Contract sprayers and larger farms treat plots that a tractor can't enter: terraces, paddies, wet ground and small orchards. They need a battery-powered agricultural spraying quadcopter that travels in a pickup, is made ready by hand without tools, is filled from above, and flies load after load with quick battery changes.

The pilot must be able to change droplet size in flight without changing the flow. The machine senses obstacles ahead, behind and around it, keeps its height over the crop and shows the pilot the view ahead. It must report any part that was left unsecured after transport. It lives in pesticide, fertiliser salts, dust and sun, and is hosed down daily.

Operators already own chargers and packs, which it must accept: 14 cells, 51.8 V, 30 Ah, 11.1 kg, 300 A (600 A for 5 s). A pack stands upright, 244 × 103 × 259 mm, with a 20 mm wide guide rib on each side (262 mm over both) and a blade plug under its rear lip.

The maker assembles, machines and tests in house. Its region offers moulders of plastic and rubber, foundries, forges, sheet-metal and tube shops, extruders, composite makers, printing bureaus, platers and electronics assemblers.

| Target | Limit |
|---|---|
| Volume | 400 a year |
| Payload | 30 L, 30 kg |
| Mass with pack, tank empty | 39.1 kg at most |
| Hover with full tank | 0.13 h |
| Peak lift | 1.7 × take-off weight or more |
| Ground covered, rotors turning | 2.9 × 2.9 m at most |
| Packed for transport | 1,200 × 850 × 900 mm at most |
| Spray flow | 20 L/min or more |
| Hard landing | twice take-off weight, on two feet |

**Design reasoning**

## What 69 kg asks of four rotors

The limits give 39.1 + 30 = 69.1 kg at take-off, so each rotor lifts 69.1 × 9.81 / 4 = 170 N in hover. A 1,022 mm (40 inch) propeller of 12 inch pitch should do this at 3,000 rpm and 6.8 N m. That is 2.14 kW at each shaft. At 89 % efficiency the pack gives 4 × 2,136 / 0.89 / 51.8 = 185 A. In 0.13 h this takes 24 of its 30 Ah and leaves a fifth.

The other load cases are:

- **Peak lift:** about 345 N per rotor, which bends the arm's root with 345 × 0.721 = 249 N m.
- **Hard landing:** about one take-off weight on each of two feet.

## Choices that shape the machine

| Question | Chosen | Rejected, and why |
|---|---|---|
| Rotor size | 40 inch | 36 inch: hover power rises 11 %, to 206 A, and only 11 % of the charge is left. 44 inch: torque rises to 7.5 N m, above the motor's continuous 7.2 |
| Packing the arms | Fold sideways, past each other in height | Fold down: 721 mm arms on hinges 480 and 574 mm above ground would hit it. Unplug: the power leads and the rear hoses part on every trip |
| Body | Open rectangle of beams; tank and pack drop in | Centre plate over a slung tank: it covers the filler |
| Droplets | Spinning discs | Pressure nozzles: droplet size follows flow |

The side beams stand 296 mm apart inside. The tank goes in front and the pack behind it. Their moments nearly cancel: 30 kg × 60 mm ahead of the middle against 11.1 kg × 178 mm behind. With an empty tank the rear rotors carry more.

## Getting 721 mm arms past each other

The hinge pins are only 518 mm apart along each beam, so folded arms overlap. Side by side they would add a 114 mm motor to each flank, and the packed width would pass 850 mm. I therefore set the truss 10.5° nose down and lean the folding plane 7.1° the other way. The front arms fold back low, with their rotor axes 391 mm above ground. The rear ones fold forward over them, at 663 mm. The slope also brings the tank's liquid to an outlet at its front.

## The hinge and its latch

The arm head forks round the bracket on a 10 mm pin. If the pin alone carries the 249 N m, each cheek pushes with 249 / 0.070 = 3.6 kN, 14 mm from the lug's middle. That bends the pin to about 520 MPa, so it is hardened 420 stainless. An 8 mm pin would see about 1,000 MPa.

An over-centre lever pulls the mating faces shut. Four conical washers, squeezed 0.4 mm at 3.7 kN/mm, give 1.5 kN. The stud passes 26.5 mm from the pin, which makes 40 N m of closing moment. The leaning fold plane lets peak lift draw a rear arm toward folding with 249 × cos 37.6° × sin 7.1° = 24 N m; the motor's reaction pushes every arm open.

A sprung bolt then snaps under a hook. A switch in the hook sees the bolt's nose, so only an open, latched and caught arm reports as ready.

The carbon tube is 45 × 41 mm. At the socket's mouth it carries 345 × 0.614 = 212 N m over 2,780 mm³, or 76 MPa.

## What each drive needs and has

| Axis | Needs | Has |
|---|---|---|
| Rotor | 6.8 N m at 69.1 kg | 7.2 N m continuous, 14 peak |
| Atomiser disc, 12 L/min at 12,000 rpm | 0.2 kg/s × 1,257 rad/s × 0.04² m² = 0.40 N m | 0.3 continuous, 0.4 peak |
| Pump, 12 L/min at 2 bar | 40 W in the liquid | 0.1 N m × 942 rad/s = 94 W |

The rotors are direct-drive outrunners on two 6902 bearings. They need no gearbox and no encoder. At full flow the discs can hold about 8,950 rpm continuously, so the finest droplets belong to lower flows.

## From tank to disc without dripping

Liquid runs through filter, flow meter, pump, solenoid valve, hinge and arm to an atomiser under each rear rotor. There it cools the motor before it reaches the disc. The closed valve stops the siphon. A duckbill check valve at the atomiser lets no air in, so the hose stays full. Hoses are 12 mm before the pumps and 10 mm after them.

## Pieces, materials and processes

| Pieces | Material | Process and what it asks |
|---|---|---|
| Side beams, crossbeams | 6063-T6 | Extruded; screw ports and thick tapped walls lie in the section |
| Hinge brackets | 6061-T6 | Extruded, milled, reamed |
| Arm heads, leg sockets | A356 | Investment cast; fits, holes and slits are machined |
| Motor mounts, clamps, saddles | 6063-T6 | Extruded, then windows and holes milled |
| Propeller hubs and plates | 7075-T6 | Milled |
| Legs | 6061-T6 | 27 × 1.5 mm tube, one bend radius of 65 mm |
| Tees, stowage clips | PA6-GF30 | Moulded, with slides |
| Tank | HDPE | Rotomoulded, 4 mm wall; 4 mm free beside each beam for its scatter |
| Filler neck, cap | HDPE, PP | Moulded, threads turned |
| Covers, trays | ASA | Moulded, drafted |
| Board hoods | PC | Moulded |
| Decks, radar brackets | 5052-H32 | Laser-cut, bent, 2.5 mm |
| Battery rails, tank seats | Acetal | Milled from bar |
| Atomiser housing, cap | 6061-T6 | Turned |
| Atomiser hood, disc | Acetal | Moulded |
| Boots, liners, feet | EPDM | Pressed |

Motors, controllers, blades, carbon tubes, pumps, valves, radars, camera and flight electronics are bought.

## Current, leads and sealing

All drives at their peak draw 4 × 140 + 26 = 586 A, within the pack's 600 A for 5 s. A power board on the rear crossbeam splits it. Each motor has two 10 mm² leads. They run through the side beam, leave behind the hinge pin with slack, and enter the tube. Rubber boots close the beams' ends. Hoods bedded in silicone shut in both boards, and the plugs are sealed.

## Building and servicing it

1. Bolt up the truss; fit clips, rails, seats, landing gear, boards and decks.
2. Hang the finished arms and set their latches.
3. Fit covers and trays.
4. Lower the tank in with its pumps already on it.
5. Fit propellers and pack.

The tank lifts out after two bolts, two hoses and one plug. The pack slides up once its spring plunger is pulled.

## Check against the brief

| Target | Verdict |
|---|---|
| 400 a year | Suits these processes; not costed |
| 30 L, 30 kg | To be tested: brimful volume to be measured |
| 39.1 kg | **Missed:** estimated 43.1 kg, to be weighed |
| 0.13 h hover | To be tested: at 73.1 kg about 201 A, so 26 of 30 Ah |
| Lift 1.7 × | To be tested: 4 × 345 / 717 = 1.9 by calculation |
| 2.9 × 2.9 m | Met: 2.60 × 2.42 m |
| Packed size | Met: about 1,070 × 750 × 800 mm, blades turned in |
| 20 L/min | To be tested: the pumps are rated at 24 together |
| Hard landing | To be tested: 717 N on a rear foot bends the leg to about 90 MPa at its socket |
| Given pack, changed by hand | Met by size: 244 mm between rails 246 apart, 262 over the ribs in 264, 20 mm ribs in 20.8 mm grooves; a hand-pulled plunger. The brief gives no size for the blade plug, so the floating socket has to be tried with an operator's pack |
| Made ready without tools | Met: hand latches and snap-in clips |
| Filled from above | Met: a 97 mm filler mouth on top of the tank |
| Droplet size apart from flow | Disc and pump have separate drives, so disc speed can change at a set flow, up to 8,950 rpm at 12 L/min; sizes to be tested. If that flow needs finer droplets, the atomiser motors must give up to 0.40 N m continuously |
| Unsecured parts reported | Met: the four arms and the pack's plunger have switches. A pack that isn't fully down holds the plunger's pin 6 mm back, and its switch reports that. The blades have no lock to leave open: their own pull swings them out |
| Obstacles, height, view | Radars and camera fitted; to be tested |
| Chemicals, salts, dust, sun, washing | To be tested |

The excess mass is the main weakness. It raises hover torque to 6.8 × 179 / 170 = 7.2 N m, right at the motors' continuous rating, and leaves 13 % in the pack instead of 20 %. At least 4.0 kg must come out of the truss, brackets, arm heads, motor mounts, landing gear, covers and tank wall together; each thinner section has to be worked out again for peak lift and the hard landing. The propeller blades are the second. With a nylon eye 14 mm thick, its edge would bear an estimated 70 MPa at full torque, where about 50 is safe for long use. The eyes are therefore 20 mm thick, which brings it to 70 × 14 / 20 = 49 MPa, and to 25 in hover. That leaves hardly any margin on an estimate, which also leaves out the 0.03 mm press fit of the eye's bronze bush: the edge has to be worked out with the bush before release. The flight controller must be set to allow full torque for 5 s at most, as long as the pack gives its peak current, and the blades need a replacement interval from testing. A blade then pulls with 6.8 kN and bends its 8 mm bolt to about 560 MPa, so the bolts are of class 12.9. Steel this hard can crack where salts make it rust, and it is only blackened, so the bolts must be greased, and replaced with the blades. A still thicker eye finds no room: the fold planes lie 518 × sin 17.6° = 156.6 mm apart, the rear arm's head takes 39 of them and a folded front blade 115.1, and 2.5 mm stay free.

The model that follows doesn't have the lighter structure yet. The mass also holds up its release, unless you would accept about 43 kg: would you?

design.py (build123d, millimetres) builds the pieces and their assembly, and ends with product, the parts list, where each made piece names the folder of its shop programs. Part 1 of 5:

FILE: design.py
"""Agricultural spraying quadcopter, 30 L. The nose points to -y; 'left' is the +x side."""

import math
from collections import namedtuple
from functools import cache

from build123d import *


CUT, KEEP = Mode.SUBTRACT, Mode.INTERSECT
UP, DOWN, EAST, WEST, NORTH, SOUTH = (0, 0, 1), (0, 0, -1), (1, 0, 0), (-1, 0, 0), (0, 1, 0), (0, -1, 0)
SIDES = (1, -1)
CORNERS = {"front left": (1, -1), "front right": (-1, -1), "rear left": (1, 1), "rear right": (-1, 1)}
PITCH = {2.5: 0.45, 3: 0.5, 4: 0.7, 5: 0.8, 6: 1, 10: 1}  # M10 is the fine thread of a hose fitting
LEAD_IN = 0.4  # at the mouth of a reamed hole
Bore = namedtuple("Bore", "at way d depth kind blind", defaults=("drill", False))  # kind: drill, tap or ream


def sin(a):
    return math.sin(math.radians(a))


def cos(a):
    return math.cos(math.radians(a))


def tan(a):
    return math.tan(math.radians(a))


def polar(r, a, centre=(0, 0)):
    return centre[0] + r * cos(a), centre[1] + r * sin(a)


def at(point, way=UP, x=None):
    """A place whose z points along way."""
    return Location(Plane(origin=point, z_dir=way, x_dir=x))


def spot(place, *point):
    return (place * Pos(*point)).position


def heading(place, *way):
    return (spot(place, *way) - place.position).normalized()


def mirrored(half):
    """A whole outline from its half at x > 0."""
    return [*half, *((-p[0], *p[1:]) for p in reversed(half) if p[0])]


def outline(points):
    """A flat face through (x, y) or (x, y, corner radius)."""
    corners = []
    for a, p, b in zip(points[-1:] + points[:-1], points, points[1:] + points[:1]):
        here = Vector(*p[:2])
        back, on = (Vector(*a[:2]) - here).normalized(), (Vector(*b[:2]) - here).normalized()
        if len(p) < 3 or not p[2]:
            corners.append((here, None, here))
            continue
        half = back.get_angle(on) / 2
        run = p[2] / tan(half)
        corners.append((here + back * run, here + (back + on).normalized() * (p[2] / sin(half) - p[2]), here + on * run))
    edges = []
    for (start, middle, end), after in zip(corners, corners[1:] + corners[:1]):
        if middle is not None:
            edges.append(Edge.make_three_point_arc(start, middle, end))
        if (after[0] - end).length > 1e-6:
            edges.append(Edge.make_line(end, after[0]))
    return Face(Wire(edges))


def inset(points, t):
    """The same outline, t further in."""
    turn = math.copysign(1, sum(a[0] * b[1] - a[1] * b[0] for a, b in zip(points, points[1:] + points[:1])))
    out = []
    for a, p, b in zip(points[-1:] + points[:-1], points, points[1:] + points[:1]):
        u, v = Vector(p[0] - a[0], p[1] - a[1]).normalized(), Vector(b[0] - p[0], b[1] - p[1]).normalized()
        move = Vector(-u.Y - v.Y, u.X + v.X) * (turn * t / (1 + u.dot(v)))
        radius = [max(p[2] - t * math.copysign(1, u.cross(v).Z * turn), 0.5)] if len(p) > 2 and p[2] else []
        out.append((p[0] + move.X, p[1] + move.Y, *radius))
    return out


def box(x0, x1, y0, y1, r=0):
    return [(x0, y0, r), (x1, y0, r), (x1, y1, r), (x0, y1, r)]


SKETCH_PLANES = {"X": (Plane.YZ, 1), "Y": (Plane.XZ, -1), "Z": (Plane.XY, 1)}


def sketch(axis, points, level):
    """An outline square to an axis: (y, z) across X, (x, z) across Y, (x, y) across Z."""
    plane, way = SKETCH_PLANES[axis]
    return plane.offset(level * way) * outline(points)


def pad(axis, points, start, end, mode=Mode.ADD, draft=0):
    """Extrudes an outline along an axis; with draft it narrows toward the end."""
    if draft:
        wires = [sketch(axis, p, level).outer_wire() for p, level in ((points, start), (inset(points, abs(end - start) * tan(draft)), end))]
        return add(Solid.make_loft(wires, ruled=True), mode=mode)
    way = Vector(*(math.copysign(1, end - start) * (k == axis) for k in "XYZ"))
    return extrude(sketch(axis, points, start), abs(end - start), dir=way, mode=mode)


def turned(profile, mode=Mode.ADD, place=Location()):
    """Revolves (r, z) or (r, z, corner radius) about z."""
    return add(place * Solid.revolve(sketch("Y", profile, 0), 360, Axis.Z), mode=mode)


def rod(point, way, d, length, mode=Mode.ADD):
    return add(Solid.make_cylinder(d / 2, length, Plane(origin=point, z_dir=way)), mode=mode)


def drill(bores):
    """Cuts holes; under a blind thread the tap drill runs three pitches on."""
    for b in bores:
        rod(b.at, b.way, b.d, b.depth, CUT)
        if b.kind == "tap" and b.blind:
            rod(b.at, b.way, b.d - PITCH[b.d], b.depth + 3 * PITCH[b.d], CUT)
        if b.kind == "ream":
            turned([(0, 0), (b.d / 2 + LEAD_IN, 0), (0, b.d / 2 + LEAD_IN)], CUT, at(b.at, b.way))


def threads(bores):
    return [{"male": False, "d": b.d, "pitch": PITCH[b.d], "from": list(b.at), "to": list(Vector(b.at) + Vector(b.way) * b.depth)} for b in bores if b.kind == "tap"]


def thread(d, pitch, start, end, male=True):
    return {"male": male, "d": d, "pitch": pitch, "from": list(start), "to": list(end)}


def hexagon(flats):
    return [polar(flats / 2 / cos(30), 60 * k) for k in range(6)]


# ---------------------------------------------------------------- skeleton
FRAME_PITCH = 10.5  # the truss stands nose down
FRAME = Location((0, -4.5, 527), (FRAME_PITCH, 0, 0))
FOLD_PITCH = 7.1  # the plane in which an arm folds stands nose up, so that front and rear arm pass each other
SKEW = FRAME_PITCH + FOLD_PITCH
HINGE_X, HINGE_Y = 216, 259
ARM_SWEEP = 37.6  # from the cross axis
ARM_OFFSET, ARM_LENGTH = 7, 721  # tube axis beside the pin; pin to rotor axis
FOLD = 122
TUBE_D, TUBE_WALL = 45, 2
ROTOR_R = 511
HINGE_UP = Vector(0, sin(FOLD_PITCH), cos(FOLD_PITCH))


def corner(sx, sy):
    """At a hinge pin: x outward, y toward the nearer end of the body, z along the pin."""
    return at(spot(FRAME, sx * HINGE_X, sy * HINGE_Y, 0), HINGE_UP * (sx * sy), (sx, 0, 0))


def arm(sx, sy):
    """At a hinge pin: x along the open arm, y toward its latch."""
    return corner(sx, sy) * Rot(0, 0, ARM_SWEEP)


def pod(sx, sy):
    """Where the rotor axis meets the tube axis: x outward, z up the rotor axis."""
    along = heading(arm(sx, sy), *EAST)
    return at(spot(arm(sx, sy), ARM_LENGTH, ARM_OFFSET, 0), Vector(UP) - along * along.Z, along)


def from_arm(u, v):
    """A point of the open arm, seen from its corner."""
    return u * cos(ARM_SWEEP) - v * sin(ARM_SWEEP), u * sin(ARM_SWEEP) + v * cos(ARM_SWEEP)


# ---------------------------------------------------------------- truss
BEAM_IN, BEAM_OUT, BEAM_H, BEAM_END = 148, 178, 60, 325
BEAM_WALL, BEAM_TAPPED_WALL, BEAM_RIB = 2.5, 6, 6
SLEEVE_SIZES, SLEEVE_L = {4: (4.3, 8), 5: (5.3, 8), 6: (6.4, 10)}, BEAM_OUT - BEAM_IN - BEAM_TAPPED_WALL  # a bolt through the hollow beam clamps a sleeve
BEAM_TOP = BEAM_H / 2
CROSS_FROM, CROSS_TO, CROSS_RIB, CROSS_BOARD_WALL = 20, 60, 6, 4.5  # beyond the hinge pin
CROSS_MID = HINGE_Y + (CROSS_FROM + CROSS_TO) / 2
PORTS = [(26, -8), (54, -17), (54, 22)]  # M6 screw ports of a crossbeam, from the hinge pin
FOOT_BOLTS = [(-17, 19), (-29, -19)]
FOOT_T, FOOT_FROM, FOOT_TO = 5, (-36, -24), 65
WEB_T, WEB_FROM, WEB_TO, WEB_FILLET = 15, 13, 62, 2  # between its lugs a bracket's foot is thick, and two of the M6 bolts go through there
ENTRY_D = 22  # cable entry behind each hinge pin
DECK_SCREW_X, TRAY_SCREW_X, RADAR_SCREW_X, REAR_DECK_SCREW_X = 100, 100, 28, 70
BUFFER_X, BUFFER_Z, BUFFER_NUT_H = 30, 12, 3  # the tank leans forward on two rubber buffers
BOARD_CORNER, BOARD_HOLE, POST_H, STANDOFF_L = 2, 3.2, 5, 8
POWER_BOARD, POWER_BOARD_SCREWS = (256, 52, 2.4), [(0, -4), *((x, y) for x in (-123, 123) for y in (-6, 11))]

# legs: one plane tube, given by its corners (y, z)
LEG_D, LEG_WALL, LEG_R = 27, 1.5, 65
LEG_PLANE = (239.8, 0.0275, -0.187)  # x = a + b y + c z
LEG_CORNERS = [(-245, 415), (-321, 136), (-274, -24.5), (-99, 101), (184, 101), (389, -42.6), (391, 217), (269.5, 519)]
LEG_ENGAGED = 45
BAR_D, BAR_WALL, BAR_ANGLE = 22, 1.5, 80
TEE_LEVEL = {-1: 170, 1: 247}
TEE_D, TEE_H, TEE_SLIT, TEE_LEAF, TEE_BAR_AT, TEE_END = 33, 32, 1.5, 3.5, 44, 72
FOOT_D, FOOT_L = 35, 26
SOCKET_D, SOCKET_L, SOCKET_LEAN = 35, 52, 10
SOCKET_CROSSES = 84  # along the leg from the socket's mouth to the plane of the beam's inner face
SOCKET_FLANGE_T, SOCKET_FLANGE_W, SOCKET_FLANGE_L, SOCKET_SCREWS = 14, 30, 50, [(s, y) for s in (22, 40) for y in (-9, 9)]

# stowage clips
CLIP_AT, CLIP_W, CLIP_FOOT_T, CLIP_SCREW_Z = 200, 22, 4.5, 16
CLIP_X = HINGE_X + ARM_OFFSET / sin(FOLD - ARM_SWEEP) + CLIP_AT / tan(FOLD - ARM_SWEEP)
CLIP_REACH, CLIP_RISE = CLIP_X - BEAM_OUT, CLIP_AT * tan(SKEW)

# tank seats and battery rails
SEAT_Y, SEAT_L, SEAT_H = 88, 50, 24
TANK_BOLT = (0, 0)  # a bolt through each beam stands in a socket of the tank, and holds it down and forward
RAIL_Y, RAIL_W, RAIL_TOP, RAIL_BOTTOM = 172, 44, 588, 480
BATTERY_X, BATTERY_FRONT, BATTERY_BACK, BATTERY_BOTTOM, BATTERY_TOP = 122, 127, 230, 424, 683
RIB_X, RIB_W, RIB_SEAT = 131, 20, 488  # the pack's guide ribs stand in blind grooves


def leg_point(y, z, sx=1):
    return Vector(sx * (LEG_PLANE[0] + LEG_PLANE[1] * y + LEG_PLANE[2] * z), y, z)


def leg_end(sx, sy):
    """The knee at one end of a leg, and the way up from it."""
    top, knee = (leg_point(*p, sx) for p in (LEG_CORNERS[:2] if sy < 0 else LEG_CORNERS[:-3:-1]))
    return knee, (top - knee).normalized()


def socket_place(sx, sy):
    """At a leg socket's mouth: z up the leg, x outward. The flange lies on the beam's inner face."""
    knee, up = leg_end(sx, sy)
    swing = Vector(0, up.Y, up.Z).normalized()
    axis = swing * cos(SOCKET_LEAN) - Vector(sx * sin(SOCKET_LEAN), 0, 0)
    return at(knee + axis * ((abs(knee.X) - BEAM_IN) / sin(SOCKET_LEAN) - SOCKET_CROSSES), axis, swing * sin(SOCKET_LEAN) + Vector(sx * cos(SOCKET_LEAN), 0, 0))


def leg_path(sx=1):
    """The leg's corners; each end stands in its socket."""
    return [spot(socket_place(sx, -1), 0, 0, LEG_ENGAGED), *(leg_point(*p, sx) for p in LEG_CORNERS[1:-1]), spot(socket_place(sx, 1), 0, 0, LEG_ENGAGED)]


def tee_place(sx, sy):
    knee, up = leg_end(sx, sy)[0], heading(socket_place(sx, sy), *UP)
    return at(knee + up * ((TEE_LEVEL[sy] - knee.Z) / up.Z), up, heading(socket_place(sx, sy), *WEST))


def clip_place(sx, sy):
    """On the axis of a folded arm: x outward, y toward the beam."""
    origin = spot(corner(sx, sy), CLIP_X - HINGE_X, -CLIP_AT, 0)
    return at(origin, Vector(sx, 0, 0).cross(HINGE_UP * -sy), (sx, 0, 0))


SOCKET_FLANGE = Pos(0, 0, SOCKET_CROSSES) * Rot(0, SOCKET_LEAN, 0)  # its yz plane lies on the beam
RAIL_SCREWS = [(RAIL_Y + y, z) for y in (-16, 16) for z in (545, 572)]
SEAT_SCREWS = [((BEAM_IN + BEAM_OUT) / 2 + 4, SEAT_Y + y) for y in (-14, 14)]


def beam_bores(sx=1):
    """Holes of a side beam, in the truss's own coordinates."""
    own = FRAME.inverse()
    inner = lambda p, d: Bore((BEAM_IN, p.Y, p.Z), EAST, d, BEAM_TAPPED_WALL, "tap")
    outer = lambda p, d, depth=BEAM_WALL: Bore((BEAM_OUT, p.Y, p.Z), WEST, d, depth)
    sleeve = lambda p, bolt: outer(p, SLEEVE_SIZES[bolt][1] + 0.2, 17)
    bores = [Bore((x, y, BEAM_TOP), DOWN, 4, BEAM_RIB, "tap") for x, y in SEAT_SCREWS]
    bores += [inner(spot(own, BEAM_IN, y, z), 4) for y, z in RAIL_SCREWS]
    bores += [sleeve(Vector(0, *TANK_BOLT), 6), inner(Vector(0, *TANK_BOLT), 6)]
    for sy in SIDES:
        near = lambda y, z: Vector(0, sy * (HINGE_Y + y), sy * z)
        bores += [b for p in PORTS for b in (sleeve(near(*p), 6), inner(near(*p), 6.6)._replace(kind="drill"))]
        bores += [b for p in FOOT_BOLTS for b in (sleeve(near(*p), 5), inner(near(*p), 5))]
        bores += [outer(near(0, 0), ENTRY_D)]
        bores += [inner(spot(own * socket_place(1, sy) * SOCKET_FLANGE, 0, y, s), 5) for s, y in SOCKET_SCREWS]
        for z in SIDES:
            p = spot(own * clip_place(1, sy), 0, CLIP_RISE, z * CLIP_SCREW_Z)
            bores += [sleeve(p, 4), inner(p, 4)]
    return [b._replace(at=(sx * b.at[0], *b.at[1:]), way=(sx * b.way[0], *b.way[1:])) for b in bores]


BEAM_SECTION = box(BEAM_IN, BEAM_OUT, -BEAM_TOP, BEAM_TOP, 1.5)
BEAM_ROOM = box(BEAM_IN + BEAM_TAPPED_WALL, BEAM_OUT - BEAM_WALL, BEAM_WALL - BEAM_TOP, BEAM_TOP - BEAM_WALL, 1)
BEAM_VOID = [*BEAM_ROOM[:3], *((SEAT_SCREWS[0][0] + x, BEAM_TOP - z, 1) for x, z in ((4, BEAM_WALL), (4, BEAM_RIB), (-4, BEAM_RIB), (-4, BEAM_WALL))), BEAM_ROOM[3]]


@cache
def make_side_beam_left():
    with BuildPart() as beam:
        pad("Y", BEAM_SECTION, -BEAM_END, BEAM_END)
        pad("Y", BEAM_VOID, -BEAM_END, BEAM_END, CUT)
        drill(beam_bores())
    return beam.part


@cache
def make_side_beam_right():
    with BuildPart() as beam:
        add(make_side_beam_left().mirror(Plane.YZ))
    return beam.part


# A split rubber boot lines each mouth of a side beam, and a tie draws its neck round the leads. Its origin is on the beam's end face
BOOT_WINDOW, BOOT_LIP, BOOT_DEPTH, BOOT_FLANGE, BOOT_NECK, BOOT_WALL = box(155.5, 168.5, -11, 11, 3), 1.5, 6, 2.5, 9.5, 2
TIE_W, TIE_T, TIE_AT = 3.6, 1.2, 4


@cache
def make_beam_boot():
    rib = SEAT_SCREWS[0][0]
    with BuildPart() as boot:
        pad("Y", BEAM_ROOM, -BOOT_DEPTH, 0)
        pad("Y", inset(BEAM_ROOM, BOOT_LIP), -BOOT_DEPTH, 0, CUT)
        pad("Y", box(rib - 4.5, rib + 4.5, -BEAM_TOP, BEAM_TOP), -BOOT_DEPTH, 0, CUT)
        pad("Y", BEAM_SECTION, 0, BOOT_FLANGE)
        pad("Y", inset(BOOT_WINDOW, -BOOT_WALL), BOOT_FLANGE, BOOT_NECK)
        pad("Y", BOOT_WINDOW, 0, BOOT_NECK, CUT)
        pad("Y", box(rib, BEAM_OUT, -0.5, 0.5), -BOOT_DEPTH, BOOT_NECK, CUT)
    return boot.part


@cache
def make_cable_tie():
    neck = inset(BOOT_WINDOW, -BOOT_WALL)
    with BuildPart() as tie:
        pad("Y", inset(neck, -TIE_T), TIE_AT, TIE_AT + TIE_W)
        pad("Y", box(159, 165, neck[2][1], neck[2][1] + 5, 0.8), TIE_AT - 1, TIE_AT + TIE_W + 1)
        pad("Y", neck, TIE_AT, TIE_AT + TIE_W, CUT)
    return tie.part


# A crossbeam's y and z count from the hinge pins; the front one is the same profile turned over.
CROSS_SECTION = box(CROSS_FROM, CROSS_TO, -BEAM_TOP, BEAM_TOP, 1)
CROSS_VOID = [(23, 27, 1), (23, 18, 1), (26, 18, 1), (26, -2, 1), (32, -2, 4), (32, -14, 5), (23, -14, 1), (23, -27, 1), (36, -27, 1), (36, -24, 1), (44, -24, 1), (44, -27, 1), (57, -27, 1), (57, -23, 1), (48, -23, 5), (48, -11, 5), (55.5, -11, 1), (55.5, 16, 1), (48, 16, 5), (48, 24, 1), (36, 24, 1), (36, 27, 1)]
REAR_DECK_SCREW_Z = 12


def cross_bores(end):
    middle = CROSS_MID - HINGE_Y
    tap = lambda p, way, d=4, wall=CROSS_RIB: Bore(p, way, d, wall, "tap")
    bores = [Bore((sx * BEAM_IN, y, z), (-sx, 0, 0), 6, 18, "tap", True) for sx in SIDES for y, z in PORTS]
    for sx in SIDES:
        bores += [tap((sx * x, middle, -end * BEAM_TOP), (0, 0, end)) for x in (TRAY_SCREW_X, RADAR_SCREW_X)]
        if end < 0:
            bores += [tap((sx * DECK_SCREW_X, middle, -BEAM_TOP), UP), tap((sx * BUFFER_X, CROSS_FROM, BUFFER_Z), NORTH, 6)]
        else:
            bores += [tap((sx * REAR_DECK_SCREW_X, CROSS_FROM, REAR_DECK_SCREW_Z), NORTH)]
    return bores + [tap((x, CROSS_TO, z), SOUTH, 3, CROSS_BOARD_WALL) for x, z in POWER_BOARD_SCREWS if end > 0]


def crossbeam(end):
    with BuildPart() as beam:
        pad("X", CROSS_SECTION, -BEAM_IN, BEAM_IN)
        pad("X", CROSS_VOID, -BEAM_IN, BEAM_IN, CUT)
        for y, z in PORTS:
            rod((-BEAM_IN, y, z), EAST, 5, 2 * BEAM_IN, CUT)
        drill(cross_bores(end))
    return beam.part


@cache
def make_crossbeam_front():
    return crossbeam(-1)


@cache
def make_crossbeam_rear():
    return crossbeam(1)


# ---------------------------------------------------------------- arm hinge and latch, in the open arm's (u, v, w)
PIN_D, HINGE_PIN_D, HANDLE_PIN_D = 8, 10, 10  # the latch's stud pulls with 1.5 kN
ANCHOR_PIN_D = 14  # thick enough to stay soft and tough, though it is tapped in the middle of its span
LUG_TOP, LUG_SLOT, MOUTH_R = 29, 28, 8.5
SPACER_D, SPACER_T, SPACER_SPIGOT, SPACER_GRIP = 20, 2, (13, 2), 0.08  # each thrust washer is pressed into its lug
CHEEK_IN, HEAD_TOP, CHEEK_NOSE, CHEEK_LEAD_IN, MOUTH_HALF = 30.5, 39, -25, (3, 2), 20  # as cast
FORK_PLAY, SPOT_DEPTH, LAND_END, LAND_HALF = 0.15, 0.5, 11, 17.5  # a land is milled in each cheek, and each head lies on a spot face
LAND, PIN_SEAT = LUG_TOP + SPACER_T + FORK_PLAY, HEAD_TOP - SPOT_DEPTH
STOP_U, BASE_U, COLLAR_U, SLEEVE_U = 38, 46, 79, 107
COLLAR_D, SLEEVE_D, BAND_U = 55, 51, 66
LATCH_PIVOT, LATCH_CRANK, PAST_CENTRE = (66, 47), 34, 6
ANCHOR = (10, 30)
HANDLE_TOP, HANDLE_TAIL, HANDLE_SLOT = 20, 10, 10
LATCH_LUG_IN, LATCH_LUG_TOP, PIVOT_SHOULDER = 20.8, 28.3, 8
PIVOT_SEAT = LATCH_LUG_TOP - SPOT_DEPTH
LINK_LINE = math.degrees(math.atan2(LATCH_PIVOT[1] - ANCHOR[1], LATCH_PIVOT[0] - ANCHOR[0]))
HANDLE_PIN = polar(LATCH_CRANK, LINK_LINE - PAST_CENTRE, LATCH_PIVOT)
LINK_LENGTH = math.dist(ANCHOR, HANDLE_PIN)
LINK_ANGLE = math.degrees(math.atan2(HANDLE_PIN[1] - ANCHOR[1], HANDLE_PIN[0] - ANCHOR[0]))
STUD_L, STUD_FLATS, STUD_M, PIN_FLAT, PIN_FLAT_L = 75, 6, 5, 4, 10
PIN_KEYWAY, PIN_KEYWAY_W = 3, STUD_FLATS + 0.1  # the stud's hexagon stands in a slot of the handle pin, which keeps its setting
# Four conical washers under the stud's screw keep the latch tight as its pins wear. The screw squeezes them by 0.1; then the stud is turned
# in the anchor pin until the shut latch lifts the handle pin off the stud's end by a feeler of 0.3, which makes 1.5 kN.
LATCH_SET, WASHER_STACK = 0.3, (4.3, 9, 4.8)
# A sprung bolt in the handle snaps under a hook on the arm head; the fork at the handle's tip draws it back.
BOLT_V, BOLT_D, BOLT_PLAY, BOLT_NOSE, BOLT_TRAVEL = 46, 6, 0.05, 118.5, 5
BOLT_PIN_U, BOLT_PIN_D, BOLT_SPRING = 152, 3, (0.6, 7.4, 28, 8)  # wire, outside, free length, coils
HANDLE_TIP, FORK_GAP, SPRING_SEAT = 190, 0.5, 172
HOOK_UNDER, HOOK_W, HOOK_FACE = BOLT_V + BOLT_D / 2 + 0.3, 8.4, 117.5
# The switch in the hook sees the shot bolt, which is ferritic, from 1.1 mm for sure. It is glued against a gauge that stands in the latch pivot's reamed hole.
SENSOR, SENSOR_V, SENSOR_GAP = (4, 15), 45, 0.5
HOOK = [(98, 31), (SLEEVE_U, 31), (HOOK_FACE, 38, 3), (HOOK_FACE, HOOK_UNDER), (122, HOOK_UNDER), (122, HOOK_UNDER + 0.5), (118, 54), (115, 53.5), (110.5, 49), (104, 48.3, 1)]
TUBE_PIN_U, TUBE_PIN = 56, (4, 8)  # dowels set the roll of the tube in the head, and of the motor on the tube
PINCH = (72.5, ARM_OFFSET - 30.5)


def handle_swing():
    """How far the handle has turned on its arm when the arm is folded."""
    ax, ay = polar(math.hypot(*ANCHOR), math.degrees(math.atan2(ANCHOR[1], ANCHOR[0])) + FOLD)
    reach = math.dist((ax, ay), LATCH_PIVOT)
    inside = math.degrees(math.acos((reach**2 + LATCH_CRANK**2 - LINK_LENGTH**2) / (2 * reach * LATCH_CRANK)))
    return 180 + math.degrees(math.atan2(LATCH_PIVOT[1] - ay, LATCH_PIVOT[0] - ax)) - inside - LINK_LINE + PAST_CENTRE


FOOT_BACK = BEAM_OUT - HINGE_X
FOOT_FACE, WEB_FACE = FOOT_BACK + FOOT_T, FOOT_BACK + WEB_T
WEB = box(FOOT_BACK, WEB_FACE, WEB_FROM, WEB_TO)
LUG = [(FOOT_FACE, 13), (-22, 9, 8), (-6, -17, 10), (14, -6, 10), (9, 22, 8), (*from_arm(STOP_U, 22), 2), (*from_arm(STOP_U, 43), 3), (FOOT_FACE, 56)]


def on_foot(y, z, sx):
    """A point of the beam's face, seen from the corner."""
    return y * cos(SKEW) - z * sin(SKEW), sx * (y * sin(SKEW) + z * cos(SKEW))


def bracket_bores(sx):
    through = lambda p, d, t=FOOT_T: Bore((FOOT_BACK, *on_foot(*p, sx)), EAST, d, t)
    pins = [Bore((*p, top), DOWN, d, 2 * top, "ream") for p, d, top in (((0, 0), HINGE_PIN_D, LUG_TOP - SPACER_SPIGOT[1]), (from_arm(*ANCHOR), ANCHOR_PIN_D, LUG_TOP))]
    return [*(through(p, 6.6, WEB_T) for p in PORTS[:2]), through(PORTS[2], 6.6), *(through(p, 5.5) for p in FOOT_BOLTS), through((0, 0), ENTRY_D), *pins]


SPACER_SEATS = [Bore((0, 0, w * LUG_TOP), (0, 0, -w), *SPACER_SPIGOT) for w in SIDES]


def hinge_bracket(sx):
    with BuildPart() as bracket:
        pad("Z", LUG, -LUG_TOP, LUG_TOP)
        pad("Z", WEB, -LUG_TOP, LUG_TOP)
        pad("Y", box(WEB_FACE, 40, -LUG_SLOT / 2, LUG_SLOT / 2, WEB_FILLET), -40, 80, CUT)
        pad("X", box(-40, WEB_FROM, -LUG_SLOT / 2, LUG_SLOT / 2, MOUTH_R), FOOT_FACE, WEB_FACE + WEB_FILLET, CUT)
        pad("Z", box(WEB_FACE + WEB_FILLET, 40, -40, WEB_FROM), -LUG_SLOT / 2, LUG_SLOT / 2, CUT)
        foot = [on_foot(FOOT_FROM[0], -BEAM_TOP + 4, sx), (13, -sx * (LUG_TOP + 2)), (WEB_TO + 0.5, -sx * (LUG_TOP + 2)), on_foot(FOOT_TO, -BEAM_TOP, sx), (WEB_TO + 0.5, sx * (LUG_TOP + 2)), on_foot(FOOT_TO, BEAM_TOP, sx), on_foot(FOOT_FROM[1], BEAM_TOP, sx)]
        pad("X", [(*p, 3) for p in foot], FOOT_BACK, FOOT_FACE)
        drill(SPACER_SEATS + bracket_bores(sx))
    return bracket.part


@cache
def make_hinge_bracket_left():
    return hinge_bracket(1)


@cache
def make_hinge_bracket_right():
    return hinge_bracket(-1)


CHEEK = [(BASE_U, -14, 2), (STOP_U, -29, 3), (-6, -29, 3), (CHEEK_NOSE, -11, 5), (CHEEK_NOSE, 11, 5), (-5, 27, 5), (STOP_U - 4, 30, 3), (BASE_U, 20, 2)]
CHEEK_POCKETS = [[(12, -24, 2), (35, -24, 2), (41, -12, 2), (41, -2, 2), (12, -2, 2)], [(12, 2, 2), (41, 2, 2), (41, 18, 2), (32, 25, 2), (12, 23, 2)], [(-4, -24, 2), (8, -24, 2), (8, -10, 2), (-18, -10, 1)], [(-3, 22, 2), (8, 23, 2), (8, 10, 2), (-18, 10, 1)]]
HEAD_BASE = [(STOP_U - 5, -29), (STOP_U, -29, 3), (BASE_U, -22), (BASE_U, 42), (STOP_U, 42), (STOP_U, -19), (STOP_U - 5, -24)]
LATCH_LUG = [(BASE_U, ARM_OFFSET), (COLLAR_U, ARM_OFFSET), (COLLAR_U, 30), (73, 60, 8), (BASE_U, 47, 3)]
TUBE_SEAT_D = TUBE_D + 0.2  # bond line
FORK_MOUTH = [(u, w) for w, u in mirrored([(CHEEK_IN + CHEEK_LEAD_IN[1], CHEEK_NOSE), (CHEEK_IN, CHEEK_NOSE + CHEEK_LEAD_IN[0])])]
FORK_LANDS = box(-LAND_HALF, LAND_HALF, -LAND, LAND, 6.5)
SPOT_FACES = {w: [Bore((*p, w * top), (0, 0, -w), d, SPOT_DEPTH) for p, top, d in (((0, 0), HEAD_TOP, 17), (LATCH_PIVOT, LATCH_LUG_TOP, 13))] for w in SIDES}
HEAD_BORES = [Bore((0, 0, PIN_SEAT), DOWN, HINGE_PIN_D, 2 * PIN_SEAT, "ream"), Bore((*LATCH_PIVOT, PIVOT_SEAT), DOWN, PIN_D, 2 * PIVOT_SEAT, "ream"), Bore((*PINCH, 11), DOWN, 4.5, 10), Bore((*PINCH, -11), UP, 4, 10, "tap")]
SENSOR_BORE = Bore((HOOK_FACE, SENSOR_V, 0), WEST, SENSOR[0] + 0.1, SENSOR[1])
TUBE_PIN_BORE = Bore((TUBE_PIN_U, ARM_OFFSET + COLLAR_D / 2, 0), SOUTH, TUBE_PIN[0], 6, "ream")
HOSE_SLOT, HOSE_SLOT_FLOOR = box(-4, BASE_U + 8, -6.5, 6.5, 6), ARM_OFFSET - COLLAR_D / 2 - 0.5  # the hose lies in here when the arm is folded


SLIT_W, SLIT_SAW_D = 2, 63  # a pinch clamp's slit runs out in the arc of the saw
HEAD_SLIT = [(SLEEVE_U + 35, -38.5, 0), (78, -38.5, 0)]


def saw_cut(path, way):
    """What the slitting saw takes when its centre goes along the path."""
    start, end = map(Vector, path)
    with BuildSketch(Plane((start + end) / 2, x_dir=end - start, z_dir=way), mode=Mode.PRIVATE) as slot:
        SlotCenterToCenter((end - start).length, SLIT_SAW_D)
    return Solid.extrude(slot.sketch.faces()[0].moved(Pos(Vector(way) * -SLIT_W / 2)), Vector(way) * SLIT_W)


def arm_head(bore=TUBE_SEAT_D, holes=True):
    """A fork round the bracket's lugs, a socket for the tube and two lugs for the latch."""
    axis = at((0, ARM_OFFSET, 0), EAST)
    with BuildPart() as head:
        turned([(0, BASE_U - 1), (COLLAR_D / 2, BASE_U - 1), (COLLAR_D / 2, BAND_U), (COLLAR_D / 2 + 1.5, BAND_U), (COLLAR_D / 2 + 1.5, COLLAR_U), (SLEEVE_D / 2, COLLAR_U), (SLEEVE_D / 2, SLEEVE_U), (0, SLEEVE_U)], place=axis)
        pad("Z", HEAD_BASE, -CHEEK_IN, CHEEK_IN)
        pad("Z", box(-6, STOP_U - 5, -29, -24), -CHEEK_IN, CHEEK_IN)
        pad("Y", box(-10, 9, -16, 16, 3), -30, -23, CUT)  # window for hose and cables
        pad("X", box(33, 45, -9.5, 9.5), STOP_U - 1, BASE_U + 0.5, CUT)  # notch for the stud and the switch's lead
        pad("Z", HOOK, -HOOK_W / 2, HOOK_W / 2)
        pad("Z", box(BAND_U, COLLAR_U, PINCH[1] - 5.5, 0, 5), -11, 11)
        for w in SIDES:
            pad("Z", CHEEK, w * CHEEK_IN, w * HEAD_TOP)
            for pocket in CHEEK_POCKETS:
                pad("Z", pocket, w * (HEAD_TOP - 3), w * HEAD_TOP, CUT)
            pad("Z", LATCH_LUG, w * LATCH_LUG_IN, w * LATCH_LUG_TOP)
            for pocket in ([(49, 24, 1), (60, 24, 1), (61, 39, 1), (56, 44, 1), (49, 42, 1)], [(63, 26, 1), (76, 26, 1), (73, 39, 1), (64, 38, 1)]):
                pad("Z", pocket, w * (LATCH_LUG_TOP - 2), w * LATCH_LUG_TOP, CUT)
        turned([(0, STOP_U - 1), (19, STOP_U - 1), (19, BASE_U), (bore / 2, BASE_U), (bore / 2, SLEEVE_U - 0.6 - (TUBE_SEAT_D - bore) / 2), (TUBE_SEAT_D / 2 + 0.6, SLEEVE_U), (0, SLEEVE_U)], CUT, axis)
        pad("Y", FORK_MOUTH, -MOUTH_HALF, MOUTH_HALF, CUT)
        if holes:
            pad("X", FORK_LANDS, CHEEK_NOSE, LAND_END, CUT)
            add(saw_cut(HEAD_SLIT, UP), mode=CUT)
            pad("Y", HOSE_SLOT, -30, HOSE_SLOT_FLOOR, CUT)
            drill([*SPOT_FACES[1], *SPOT_FACES[-1], *HEAD_BORES, SENSOR_BORE, TUBE_PIN_BORE])
    return head.part


@cache
def make_arm_head():
    return arm_head()


HINGE_PIN_L = 2 * PIN_SEAT + 0.15  # the screw draws its washer onto the pin, and leaves the fork as wide as it is
HINGE_PIN_BORES = [Bore((0, 0, -HINGE_PIN_L), UP, 5, 13, "tap", True)]
HINGE_PIN_R, HINGE_KEY = HINGE_PIN_D / 2 - 0.02, (5, 3)  # a key holds the pin while its screw is tightened
HINGE_PIN = [(0, 2.5), (6.5, 2.5), (7, 2), (7, 0), (HINGE_PIN_R, 0), (HINGE_PIN_R, 0.5 - HINGE_PIN_L), (HINGE_PIN_R - 0.4, -HINGE_PIN_L), (0, -HINGE_PIN_L)]
HINGE_KEY_PILOT = Bore((0, 0, HINGE_PIN[0][1]), DOWN, HINGE_KEY[0] + 0.1, HINGE_KEY[1] + 1)  # with room for the broach's chips


@cache
def make_hinge_pin():
    with BuildPart() as pin:
        turned(HINGE_PIN)
        pad("Z", hexagon(HINGE_KEY[0]), HINGE_PIN[0][1] - HINGE_KEY[1], HINGE_PIN[0][1], CUT)
        drill([HINGE_KEY_PILOT, *HINGE_PIN_BORES])
    return pin.part


SPACER_BORE, SPIGOT_R, SPIGOT_END = HINGE_PIN_D + 0.3, (SPACER_SPIGOT[0] + SPACER_GRIP) / 2, 0.2 - SPACER_SPIGOT[1]
SPACER = [(SPIGOT_R - 0.3, SPIGOT_END), (SPIGOT_R, SPIGOT_END + 0.3), (SPIGOT_R, 0), (SPACER_D / 2, 0), (SPACER_D / 2, SPACER_T - 0.6), (SPACER_D / 2 - 0.6, SPACER_T)]


@cache
def make_hinge_spacer():
    with BuildPart() as spacer:
        turned([(0, SPIGOT_END), *SPACER, (0, SPACER_T)])
        rod((0, 0, SPIGOT_END), UP, SPACER_BORE, SPACER_T - SPIGOT_END, CUT)
    return spacer.part


TUBE_SIDE = ARM_OFFSET + TUBE_D / 2
HANDLE = [(57.5, 38, 7), (108, 43, 30), (134, 39.5, 20), (146, TUBE_SIDE, 6), (166, TUBE_SIDE, 10), (HANDLE_TIP, BOLT_V - 7, 1), (HANDLE_TIP, BOLT_V + 8, 1), (168, 52, 30), (128, 53, 30), (101, 65, 14), (57.5, 53.5, 7)]
HANDLE_SIDE = mirrored([(HANDLE_TOP, 50), (HANDLE_TOP, 108, 20), (HANDLE_TAIL, 134, 20), (HANDLE_TAIL, 200)])  # (w, u)
HANDLE_SLOT_END = 125
HANDLE_BORES = [*(Bore((*LATCH_PIVOT, w * HANDLE_TOP), (0, 0, -w), 6, HANDLE_TOP - HANDLE_SLOT / 2, "tap") for w in SIDES), Bore((*HANDLE_PIN, HANDLE_TOP), DOWN, HANDLE_PIN_D, 2 * HANDLE_TOP, "ream")]
BOLT_GUIDE = [Bore((HANDLE_TIP, BOLT_V, 0), WEST, BOLT_D, HANDLE_TIP - HANDLE_SLOT_END + 2, "ream")]
SPRING_WINDOW, SPRING_FLOOR = box(BOLT_PIN_U - 5, SPRING_SEAT, -6.5, 6.5, 3.2), BOLT_V - 4.2
BOLT_SLOT = box(BOLT_PIN_U - BOLT_PIN_D / 2, BOLT_PIN_U + BOLT_TRAVEL + BOLT_PIN_D / 2, BOLT_V - 1.6, BOLT_V + 1.6, 1.55)  # its ends stop the bolt
SPRING_L = SPRING_SEAT - BOLT_PIN_U - BOLT_PIN_D / 2


@cache
def make_latch_handle():
    with BuildPart() as handle:
        pad("Z", HANDLE, -HANDLE_TOP, HANDLE_TOP)
        pad("Y", [(p[1], p[0], *p[2:]) for p in HANDLE_SIDE], 0, 80, KEEP)
        pad("Y", box(40, HANDLE_SLOT_END, -HANDLE_SLOT / 2, HANDLE_SLOT / 2, 4.4), 0, 80, CUT)  # the stud swings through here
        pad("Y", SPRING_WINDOW, SPRING_FLOOR, 80, CUT)
        pad("Z", BOLT_SLOT, -HANDLE_TOP, HANDLE_TOP, CUT)
        drill(HANDLE_BORES + BOLT_GUIDE)
    return handle.part


BOLT_L, BOLT_R = HANDLE_TIP + FORK_GAP - BOLT_NOSE, (BOLT_D - BOLT_PLAY) / 2
BOLT = [(0, 0), (BOLT_R - 0.5, 0), (BOLT_R, 0.5), (BOLT_R, BOLT_L), (0, BOLT_L)]
BOLT_BORES = [Bore((0, 0, BOLT_L), DOWN, 3, 9, "tap", True), Bore((BOLT_R, 0, BOLT_PIN_U - BOLT_NOSE), WEST, BOLT_PIN_D, BOLT_D, "ream")]


@cache
def make_latch_bolt():
    with BuildPart() as bolt:
        turned(BOLT)
        drill(BOLT_BORES)
    return bolt.part


@cache
def make_bolt_spring():
    wire, outside = BOLT_SPRING[:2]
    with BuildPart() as spring:
        turned(box(outside / 2 - wire, outside / 2, 0, SPRING_L))
    return spring.part


def cross_pin_profile(d, length):
    end, r, lead = length / 2, d / 2 - 0.02, 0.5
    return [(0, end), (r - lead, end), (r, end - lead), (r, lead - end), (r - lead, -end), (0, -end)]


ANCHOR_PIN_L, HANDLE_PIN_L = 2 * LUG_TOP - 4, 2 * HANDLE_TOP
ANCHOR_PIN_BORES = [Bore((ANCHOR_PIN_D / 2, 0, 0), WEST, STUD_M, ANCHOR_PIN_D, "tap")]
HANDLE_PIN_BORES = [Bore((PIN_FLAT, 0, 0), WEST, 4.2, PIN_FLAT + PIN_KEYWAY)]
HANDLE_PIN_SLOTS = [(PIN_FLAT, PIN_FLAT_L), (-PIN_KEYWAY, PIN_KEYWAY_W)]


@cache
def make_anchor_pin():
    with BuildPart() as pin:
        turned(cross_pin_profile(ANCHOR_PIN_D, ANCHOR_PIN_L))
        drill(ANCHOR_PIN_BORES)
    return pin.part


@cache
def make_handle_pin():
    with BuildPart() as pin:
        turned(cross_pin_profile(HANDLE_PIN_D, HANDLE_PIN_L))
        for level, width in HANDLE_PIN_SLOTS:
            pad("Z", box(level, math.copysign(HANDLE_PIN_D, level), -5, 5), -width / 2, width / 2, CUT)
        drill(HANDLE_PIN_BORES)
    return pin.part


STUD_FROM = LINK_LENGTH - PIN_KEYWAY - LATCH_SET - STUD_L
STUD_THREAD, STUD_RUN_OUT = STUD_FROM + ANCHOR_PIN_D / 2, 2.5
STUD_BORES = [Bore((0, 0, STUD_L), DOWN, 4, 11, "tap", True)]
STUD_SHANK = [(STUD_M / 2 - 0.5, -STUD_THREAD), (STUD_M / 2, 0.5 - STUD_THREAD), (STUD_M / 2, 0), (STUD_M / 2 + 1.2, 1.2)]


@cache
def make_latch_stud():
    with BuildPart() as stud:
        pad("Z", hexagon(STUD_FLATS), -STUD_THREAD, STUD_L)
        turned([(0, -STUD_THREAD), *STUD_SHANK, (STUD_SHANK[-1][0], STUD_L), (0, STUD_L)], KEEP)
        drill(STUD_BORES)
    return stud.part


# ---------------------------------------------------------------- sheet metal: a blank, and bends along x at (y, angle), from the base outward
Sheet = namedtuple("Sheet", "t radius blank holes windows bends tongue", defaults=(500,))  # tongue: half the width that is bent
BEND_K = 0.38


def allowance(sheet, angle):
    return math.radians(abs(angle)) * (sheet.radius + BEND_K * sheet.t)


def flange(sheet, k):
    """Takes the flat beyond bend k to its place."""
    y, angle = sheet.bends[k]
    way, half = (1 if y > 0 else -1), allowance(sheet, angle) / 2
    centre = Pos(0, y - way * half, sheet.t + sheet.radius if angle > 0 else -sheet.radius)
    return centre * Rot(way * angle, 0, 0) * centre.inverse() * Pos(0, -2 * way * half, 0)


def flat_blank(sheet):
    face = outline(sheet.blank)
    cuts = [Face(Wire.make_circle(d / 2, Plane((x, y, 0)))) for x, y, d in sheet.holes] + [outline(w) for w in sheet.windows]
    return face.cut(*cuts).faces()[0] if cuts else face


def folded(sheet):
    flat = Solid.extrude(flat_blank(sheet), (0, 0, sheet.t))
    strip = lambda a, b: Solid.make_box(2 * sheet.tongue, abs(b - a), 20, Plane((-sheet.tongue, min(a, b), -5)))
    base = flat
    with BuildPart() as part:
        for k, (y, angle) in enumerate(sheet.bends):
            way, half = (1 if y > 0 else -1), allowance(sheet, angle) / 2
            root = y - way * half
            base -= strip(root, way * 500)
            zone = (flat & strip(y - 0.1, y + 0.1)).bounding_box()
            section = sketch("Y", box(zone.min.X, zone.max.X, 0, sheet.t), root)
            add(Solid.revolve(section, abs(angle), Axis((0, root, sheet.t + sheet.radius if angle > 0 else -sheet.radius), (way * angle, 0, 0))))
            add(flange(sheet, k) * (flat & strip(y + way * half, way * 500)).solids()[0])
        add(base)
    return part.part


FORK = Sheet(1, 1, box(-7, 7, -35, 35, 2.5), [(0, 0, 3.4)], [box(-4, 4, s * 16, s * 32, 1.5) for s in SIDES], [(8.6, 90), (-8.6, 90)])


@cache
def make_latch_fork():
    return folded(FORK)


# ---------------------------------------------------------------- stowage clip: a ribbed C on a foot, with a rubber liner that the tube snaps into
CLIP_MOUTH = 19
CLIP_BACK = -CLIP_REACH
CLIP_SHAPE = [(CLIP_MOUTH, -31, 2), (-6, -36, 30), (-34, -22, 30), (-44, 22, 40), (CLIP_BACK + 2, CLIP_RISE - 24), (CLIP_BACK + 2, CLIP_RISE + 22), (CLIP_BACK + 9, CLIP_RISE + 20, 4), (-33, 42, 30), (-8, 35, 20), (CLIP_MOUTH, 31, 2)]
CLIP_JAW = [(CLIP_MOUTH + 6, -28), (10, -24.3, 10), (-25, -25.4, 24.5), (-25, 25.4, 24.5), (10, 24.3, 10), (CLIP_MOUTH + 6, 28)]
CLIP_WALL = 2.6
CLIP_BAYS = [(1.5, 15), (-15, -0.7), (-33, -17.2), (-48, -35.2), (CLIP_BACK + CLIP_FOOT_T + 0.7, -50.2)]  # pockets between the ribs
CLIP_SPINE = [(CLIP_MOUTH + 6, 0), (-29, 0), (-39, 24), (CLIP_BACK, 48)]
CLIP_POCKET_Z = (1.2, 8.4)
CLIP_SEAT = CLIP_BACK + CLIP_FOOT_T - 0.01 * (CLIP_SCREW_Z - 3)
CLIP_BORES = [Bore((CLIP_SEAT, CLIP_RISE, s * CLIP_SCREW_Z), WEST, 4.5, CLIP_SEAT - CLIP_BACK) for s in SIDES]


def clip_pockets(way):
    """What a slide along y cores out between the three webs."""
    far = 90 if way > 0 else -40
    with BuildPart() as cores:
        for z in SIDES:
            for bay in CLIP_BAYS:
                pad("Y", box(*bay, z * CLIP_POCKET_Z[0], z * CLIP_POCKET_Z[1], 0.6), 0 if way > 0 else 45, far, draft=-0.55)
        side = [(x, y + way * CLIP_WALL * 0.6) for x, y in CLIP_SPINE]
        pad("Z", [*side, (CLIP_BACK, 2 * far), (side[0][0], 2 * far)], -CLIP_W, CLIP_W, KEEP)
        pad("Z", inset(CLIP_JAW, -CLIP_WALL), -CLIP_W, CLIP_W, CUT)
    return cores.part

@cache
def make_stowage_clip():
    face = CLIP_BACK + CLIP_FOOT_T
    with BuildPart() as clip:
        pad("X", [(CLIP_RISE - 25.3, 0), (CLIP_RISE - 25, -21, 6), (CLIP_RISE + 23, -21, 6), (CLIP_RISE + 23.3, 0), (CLIP_RISE + 23, 21, 6), (CLIP_RISE - 25, 21, 6)], CLIP_BACK, face)
        pad("Y", [(CLIP_BACK, -22), (face - 0.22, -22), (face, 0), (face - 0.22, 22), (CLIP_BACK, 22)], 0, 100, KEEP)
        for z in SIDES:
            pad("Z", CLIP_SHAPE, 0, z * CLIP_W / 2, draft=1)
        for z in SIDES:
            pad("Z", CLIP_JAW, 0, z * CLIP_W, CUT, draft=-1)
        add([clip_pockets(way) for way in SIDES], mode=CUT)
        drill(b._replace(at=(face, *b.at[1:]), depth=CLIP_FOOT_T) for b in CLIP_BORES)
    return clip.part


LINER = [(12, 24.9), (10, 24.3, 10), (-25, 25.4, 24.5), (-25, -25.4, 24.5), (10, -24.3, 10), (12, -24.9), (12, -21.6, 1), (7, -21.6, 4), (2, -22.7, 10), (-22.5, -22.9, 22), (-22.5, 22.9, 22), (2, 22.7, 10), (7, 21.6, 4), (12, 21.6, 1)]
LINER_W = 14


@cache
def make_clip_liner():
    with BuildPart() as liner:
        pad("Z", LINER, -LINER_W / 2, LINER_W / 2)
    return liner.part


# ---------------------------------------------------------------- landing gear
def leg_edges(sx=1):
    path, edges = leg_path(sx), []
    start = path[0]
    for a, p, b in zip(path, path[1:], path[2:]):
        back, on = (a - p).normalized(), (b - p).normalized()
        half = back.get_angle(on) / 2
        run = LEG_R / tan(half)
        edges += [Edge.make_line(start, p + back * run), Edge.make_three_point_arc(p + back * run, p + (back + on).normalized() * (LEG_R / sin(half) - LEG_R), p + on * run)]
        start = p + on * run
    return edges + [Edge.make_line(start, path[-1])]


def leg(sx):
    path = Wire(leg_edges(sx))
    with BuildPart() as tube:
        with BuildSketch(Plane(path @ 0, z_dir=path % 0)):
            Circle(LEG_D / 2)
            Circle(LEG_D / 2 - LEG_WALL, mode=CUT)
        sweep(path=path)
    return tube.part


@cache
def make_leg_left():
    return leg(1)


@cache
def make_leg_right():
    return leg(-1)


def foot_place(sx, sy):
    """The lowest point of a leg's bend: z along the tube, y up."""
    bend = leg_edges(sx)[3 if sy < 0 else 9]
    t = min((k / 200 for k in range(201)), key=lambda k: (bend @ k).Z)
    inward = (bend.arc_center - bend @ t).normalized()
    return at(bend @ t + inward * 0.6, bend % t, inward.cross(bend % t))


FOOT_EAR = (21.5, 4.5)  # height of the screw, half width over both ears
FOOT_BORES = [Bore((FOOT_EAR[1], FOOT_EAR[0], 0), WEST, 3.2, 2 * FOOT_EAR[1])]


@cache
def make_foot():
    with BuildPart() as foot:
        rod((0, 0, -FOOT_L / 2), UP, FOOT_D, FOOT_L)
        pad("X", box(14, FOOT_EAR[0] + 5, -7, 7, 4), -FOOT_EAR[1], FOOT_EAR[1])
        rod((0, 0, -FOOT_L / 2), UP, LEG_D, FOOT_L, CUT)
        pad("Z", box(-0.75, 0.75, 0, 30), -FOOT_L / 2, FOOT_L / 2, CUT)
        drill(FOOT_BORES)
    return foot.part


SOCKET_EAR = [(22, z) for z in (10, 28)]
SOCKET_BORES = [b for x, z in SOCKET_EAR for b in (Bore((x, 8, z), SOUTH, 4.5, 7), Bore((x, -8, z), NORTH, 4, 7, "tap"))]
SOCKET_FLANGE_BORES = [Bore(tuple(spot(SOCKET_FLANGE, -SOCKET_FLANGE_T, y, s)), tuple(heading(SOCKET_FLANGE, *EAST)), 5.5, SOCKET_FLANGE_T) for s, y in SOCKET_SCREWS]
SOCKET_SEAT_D = LEG_D + 0.15

SOCKET_SLIT = [(37, 0, -35), (37, 0, 14)]


def leg_socket(bore=SOCKET_SEAT_D, holes=True):
    on_flange = lambda x, s, r=0: (spot(SOCKET_FLANGE, x, 0, s).X, spot(SOCKET_FLANGE, x, 0, s).Z, r)
    half = SOCKET_D / 2
    with BuildPart() as socket:
        pad("Z", [(-half, -half, half - 0.5), (8, -half, 14), (19, -8, 4), (27, -8, 2), (27, 8, 2), (19, 8, 4), (8, half, 14), (-half, half, half - 0.5)], 0, 150)
        pad("Z", box(-half, 0, -SOCKET_FLANGE_W / 2, SOCKET_FLANGE_W / 2), SOCKET_L + 8, 150)
        pad("Y", [(-20, 0), (28, 0), (28, 36), (16, SOCKET_L, 3), (4, SOCKET_L + 4, 8), on_flange(0, -12, 8), on_flange(0, SOCKET_FLANGE_L, 2), on_flange(-SOCKET_FLANGE_T, SOCKET_FLANGE_L, 2), on_flange(-SOCKET_FLANGE_T, 0, 20), (-20, SOCKET_L - 4)], -30, 30, KEEP)
        for s in SIDES:
            pad("Y", box(-30, 30, SOCKET_L + 8, 150), s * SOCKET_FLANGE_W / 2, s * 30, CUT)
        turned([(0, 0), (SOCKET_SEAT_D / 2 + LEAD_IN, 0), (bore / 2, LEAD_IN + (SOCKET_SEAT_D - bore) / 2), (bore / 2, LEG_ENGAGED), (0, LEG_ENGAGED)], CUT)
        if holes:
            add(saw_cut(SOCKET_SLIT, NORTH), mode=CUT)
            drill(SOCKET_BORES + SOCKET_FLANGE_BORES)
    return socket.part


@cache
def make_leg_socket():
    return leg_socket()


BAR_AXIS = Rot(0, BAR_ANGLE, 0)
TEE_FACE = TEE_SLIT / 2 + TEE_LEAF
TEE_SCREWS = [(22.5, 10), (22.5, -7), (spot(BAR_AXIS, 0, 0, 34).X, spot(BAR_AXIS, 0, 0, 34).Z)]
TEE_BOLT_AT = 60
TEE_BOLT = spot(BAR_AXIS, 0, 0, TEE_BOLT_AT)
TEE_SOCKET_D, TEE_PLAY, BAR_PLAY = BAR_D + 6, 0.2, 0.25


def tee_slide(end=130):
    """The slit and the crossbar's socket, both widening outward."""
    slope, r = tan(0.55), (BAR_D + BAR_PLAY) / 2
    with BuildPart() as slide:
        pad("X", mirrored([(TEE_SLIT / 2, 4), (TEE_SLIT / 2 + slope * end, end)]), -40, 40)
        turned([(0, TEE_BAR_AT), (r, TEE_BAR_AT), (r + slope * (end - TEE_BAR_AT), end), (0, end)])
    return BAR_AXIS * slide.part


@cache
def make_tee():
    """A wrap-round clamp: a sleeve on the leg, two leaves, and a socket for the crossbar."""
    end = lambda x: (spot(BAR_AXIS, x, 0, TEE_BAR_AT).X, spot(BAR_AXIS, x, 0, TEE_BAR_AT).Z)
    with BuildPart() as part:
        rod((0, 0, -TEE_H / 2), UP, TEE_D, TEE_H)
        turned([(0, TEE_BAR_AT - 3), (TEE_SOCKET_D / 2 - 2, TEE_BAR_AT - 3), (TEE_SOCKET_D / 2, TEE_BAR_AT), (TEE_SOCKET_D / 2, TEE_END), (0, TEE_END)], place=BAR_AXIS)
        for s in SIDES:
            pad("Y", [(10, -TEE_H / 2 + 0.5), (25, -TEE_H / 2 + 2, 6), end(11), end(-11), (25, TEE_H / 2 + 0.5, 6), (10, TEE_H / 2 - 0.5)], 0, s * TEE_FACE, draft=1.5)
            turned([(0, 0), (5.5, 0), (5.2, TEE_SOCKET_D / 2), (0, TEE_SOCKET_D / 2)], place=at(TEE_BOLT, (0, s, 0)))
        rod((0, 0, -TEE_H), UP, LEG_D + TEE_PLAY, 2 * TEE_H, CUT)
        add(tee_slide(), mode=CUT)
        for x, z in TEE_SCREWS:
            rod((x, -10, z), NORTH, 3.3, 20, CUT)
        rod(TEE_BOLT + Vector(0, -20, 0), NORTH, 4.4, 40, CUT)
    return part.part


def bar_half(sy):
    return tee_place(1, sy).position.X - TEE_BAR_AT


def bar_bores(sy):
    return [Bore((s * (bar_half(sy) - TEE_BOLT_AT + TEE_BAR_AT), -BAR_D / 2, 0), NORTH, 4.3, BAR_D) for s in SIDES]


def crossbar(sy):
    with BuildPart() as bar:
        rod((-bar_half(sy), 0, 0), EAST, BAR_D, 2 * bar_half(sy))
        rod((-bar_half(sy), 0, 0), EAST, BAR_D - 2 * BAR_WALL, 2 * bar_half(sy), CUT)
        drill(bar_bores(sy))
    return bar.part


@cache
def make_crossbar_front():
    return crossbar(-1)


@cache
def make_crossbar_rear():
    return crossbar(1)


# ---------------------------------------------------------------- motor pod, about the rotor axis and the tube axis
TUBE_END, TUBE_R = 50, TUBE_D / 2
TUBE_START = BASE_U - ARM_LENGTH
LEAD_HOLE_X, HOSE_HOLE_X, TUBE_HOLE_D = -130, 33, 20
MOUNT_FROM, MOUNT_TOP, MOUNT_HALF, MOUNT_PLATE = -55, 42, 21, 5
BANDS, BAND_W, CLAMP_SCREW_Y = (-19, 13), 16, 29.5
WING_Z, CLAMP_TOP, CLAMP_LUG, CLAMP_BOTTOM = (8, 18), 7, -3, -36
MOUNT_FLOOR, MOUNT_PIN = 25.8, (TUBE_PIN[0], 6)
LEAD_NOTCH = box(MOUNT_FROM - 10, -28, -9, 9, 4.5)  # the stator's three leads come down through here
LAMP_SCREW_X = TUBE_END - 10
MOTOR_SCREWS = [(x, y) for x in (-22, 22) for y in (-12, 12)]
ATOMISER_SCREWS = [(x, y) for x in (-24, 18) for y in (-19, 19)]
BELL_D, BELL_BOTTOM, BELL_TOP = 114, 46, 84
BEARING_LEVELS, BEARING_W, SHAFT_D, BEARING_D, BEARING_GRIP = (50, 67), 7, 15, 28, 0.01  # 6902
ESC_FROM, ESC_TO, ESC_HALF, ESC_EAR_Z = -183, -78, 25, 18
SADDLE_SCREWS = [(x, y) for x in (-155, -106) for y in (-29, 29)]
SADDLE_FROM, SADDLE_TO = -162, -99
HUB_BAR, HUB_POST, HUB_HALF, HUB_SCREWS = 11, 13, 14, [(x, y) for x in (-8, 8) for y in (-8, 8)]
BLADE_PIVOT, BLADE_ROOT_R, BLADE_T, THRUST_T, PLATE_T, PLATE_RECESS = 36, 20, 20, 1, 6, 2
BLADE_BUSH_D, BLADE_BUSH_GRIP = 14, 0.03  # it spreads the pull in the nylon eye, whose 520 mm2 bear 6 MPa in hover and 13 at full torque
WAVE_GAP, WAVE_T, BLADE_SHOULDER, BLADE_THREAD = 0.9, 0.5, 30, 6  # a wave washer gives each blade its friction
HUB_GAP = BLADE_T + 2 * THRUST_T + WAVE_GAP
SHOULDER_SEAT = BLADE_SHOULDER - (PLATE_T - PLATE_RECESS) - HUB_GAP  # the bolt's shoulder, not its thread, bears the blade's 8.7 kN at 4,900 rpm
BLADE_Z = BELL_TOP + HUB_BAR + THRUST_T + BLADE_T / 2
PLATE_Z = BELL_TOP + HUB_BAR + HUB_GAP
BLADE_FOLD = 180 - math.degrees(math.atan2(HUB_HALF, BLADE_PIVOT - HUB_POST) + math.asin(BLADE_ROOT_R / math.hypot(HUB_HALF, BLADE_PIVOT - HUB_POST)))


@cache
def make_arm_tube(sx):
    """The fold's plane leans, so the hole for the head's dowel is handed."""
    across = heading(pod(sx, 1).inverse() * arm(sx, 1), *NORTH)
    with BuildPart() as tube:
        rod((TUBE_START, 0, 0), EAST, TUBE_D, TUBE_END - TUBE_START)
        rod((TUBE_START, 0, 0), EAST, TUBE_D - 2 * TUBE_WALL, TUBE_END - TUBE_START, CUT)
        rod((LEAD_HOLE_X, 0, 0), UP, TUBE_HOLE_D, TUBE_D, CUT)
        rod((HOSE_HOLE_X, 0, 0), DOWN, TUBE_HOLE_D, TUBE_D, CUT)
        rod(Vector(TUBE_PIN_U - ARM_LENGTH, 0, 0) - across * TUBE_D, across, TUBE_PIN[0] + 0.1, 2 * TUBE_D, CUT)
        rod((0, 0, 0), UP, MOUNT_PIN[0] + 0.1, TUBE_D, CUT)
        rod((LAMP_SCREW_X, -TUBE_D, 0), NORTH, 3.4, 2 * TUBE_D, CUT)
    return tube.part


@cache
def make_edge_strip():
    """Rubber that keeps the leads off the carbon's cut edge."""
    with BuildPart() as strip:
        turned(box(TUBE_HOLE_D / 2 - 1.2, TUBE_HOLE_D / 2, 0, TUBE_D))
        rod((-TUBE_HOLE_D, 0, 0), EAST, TUBE_D, 2 * TUBE_HOLE_D, KEEP)
        rod((-TUBE_HOLE_D, 0, 0), EAST, TUBE_D - 2 * TUBE_WALL - 1, 2 * TUBE_HOLE_D, CUT)
    return strip.part


MOUNT_VOID = mirrored([(17, MOUNT_TOP - MOUNT_PLATE, 1), (17, 20, 1), (8, MOUNT_FLOOR, 20)])[::-1]
MOUNT_CAP_L, MOUNT_CAP_WALL = 5, 2


def mount_section():
    with BuildSketch() as section:
        add(outline(mirrored([(MOUNT_HALF, MOUNT_TOP, 1), (MOUNT_HALF, WING_Z[1], 1), (34, WING_Z[1], 1), (34, WING_Z[0], 1)])[::-1]))
        Circle(TUBE_R, mode=CUT)
        add(outline(MOUNT_VOID), mode=CUT)
    return section.sketch.faces()[0]


MOUNT_BORES = [*(Bore((x, y, MOUNT_TOP), DOWN, 4.5, MOUNT_PLATE) for x, y in MOTOR_SCREWS), *(Bore((x, s * CLAMP_SCREW_Y, WING_Z[1]), DOWN, 4, 10, "tap") for x in BANDS for s in SIDES)]
MOUNT_KEY_HOLES = [Bore((x, y, 12), UP, 8, 16) for x, y in MOTOR_SCREWS]  # for the driver
MOUNT_PIN_BORE = [Bore((0, 0, TUBE_R), UP, MOUNT_PIN[0], MOUNT_FLOOR - TUBE_R, "ream")]
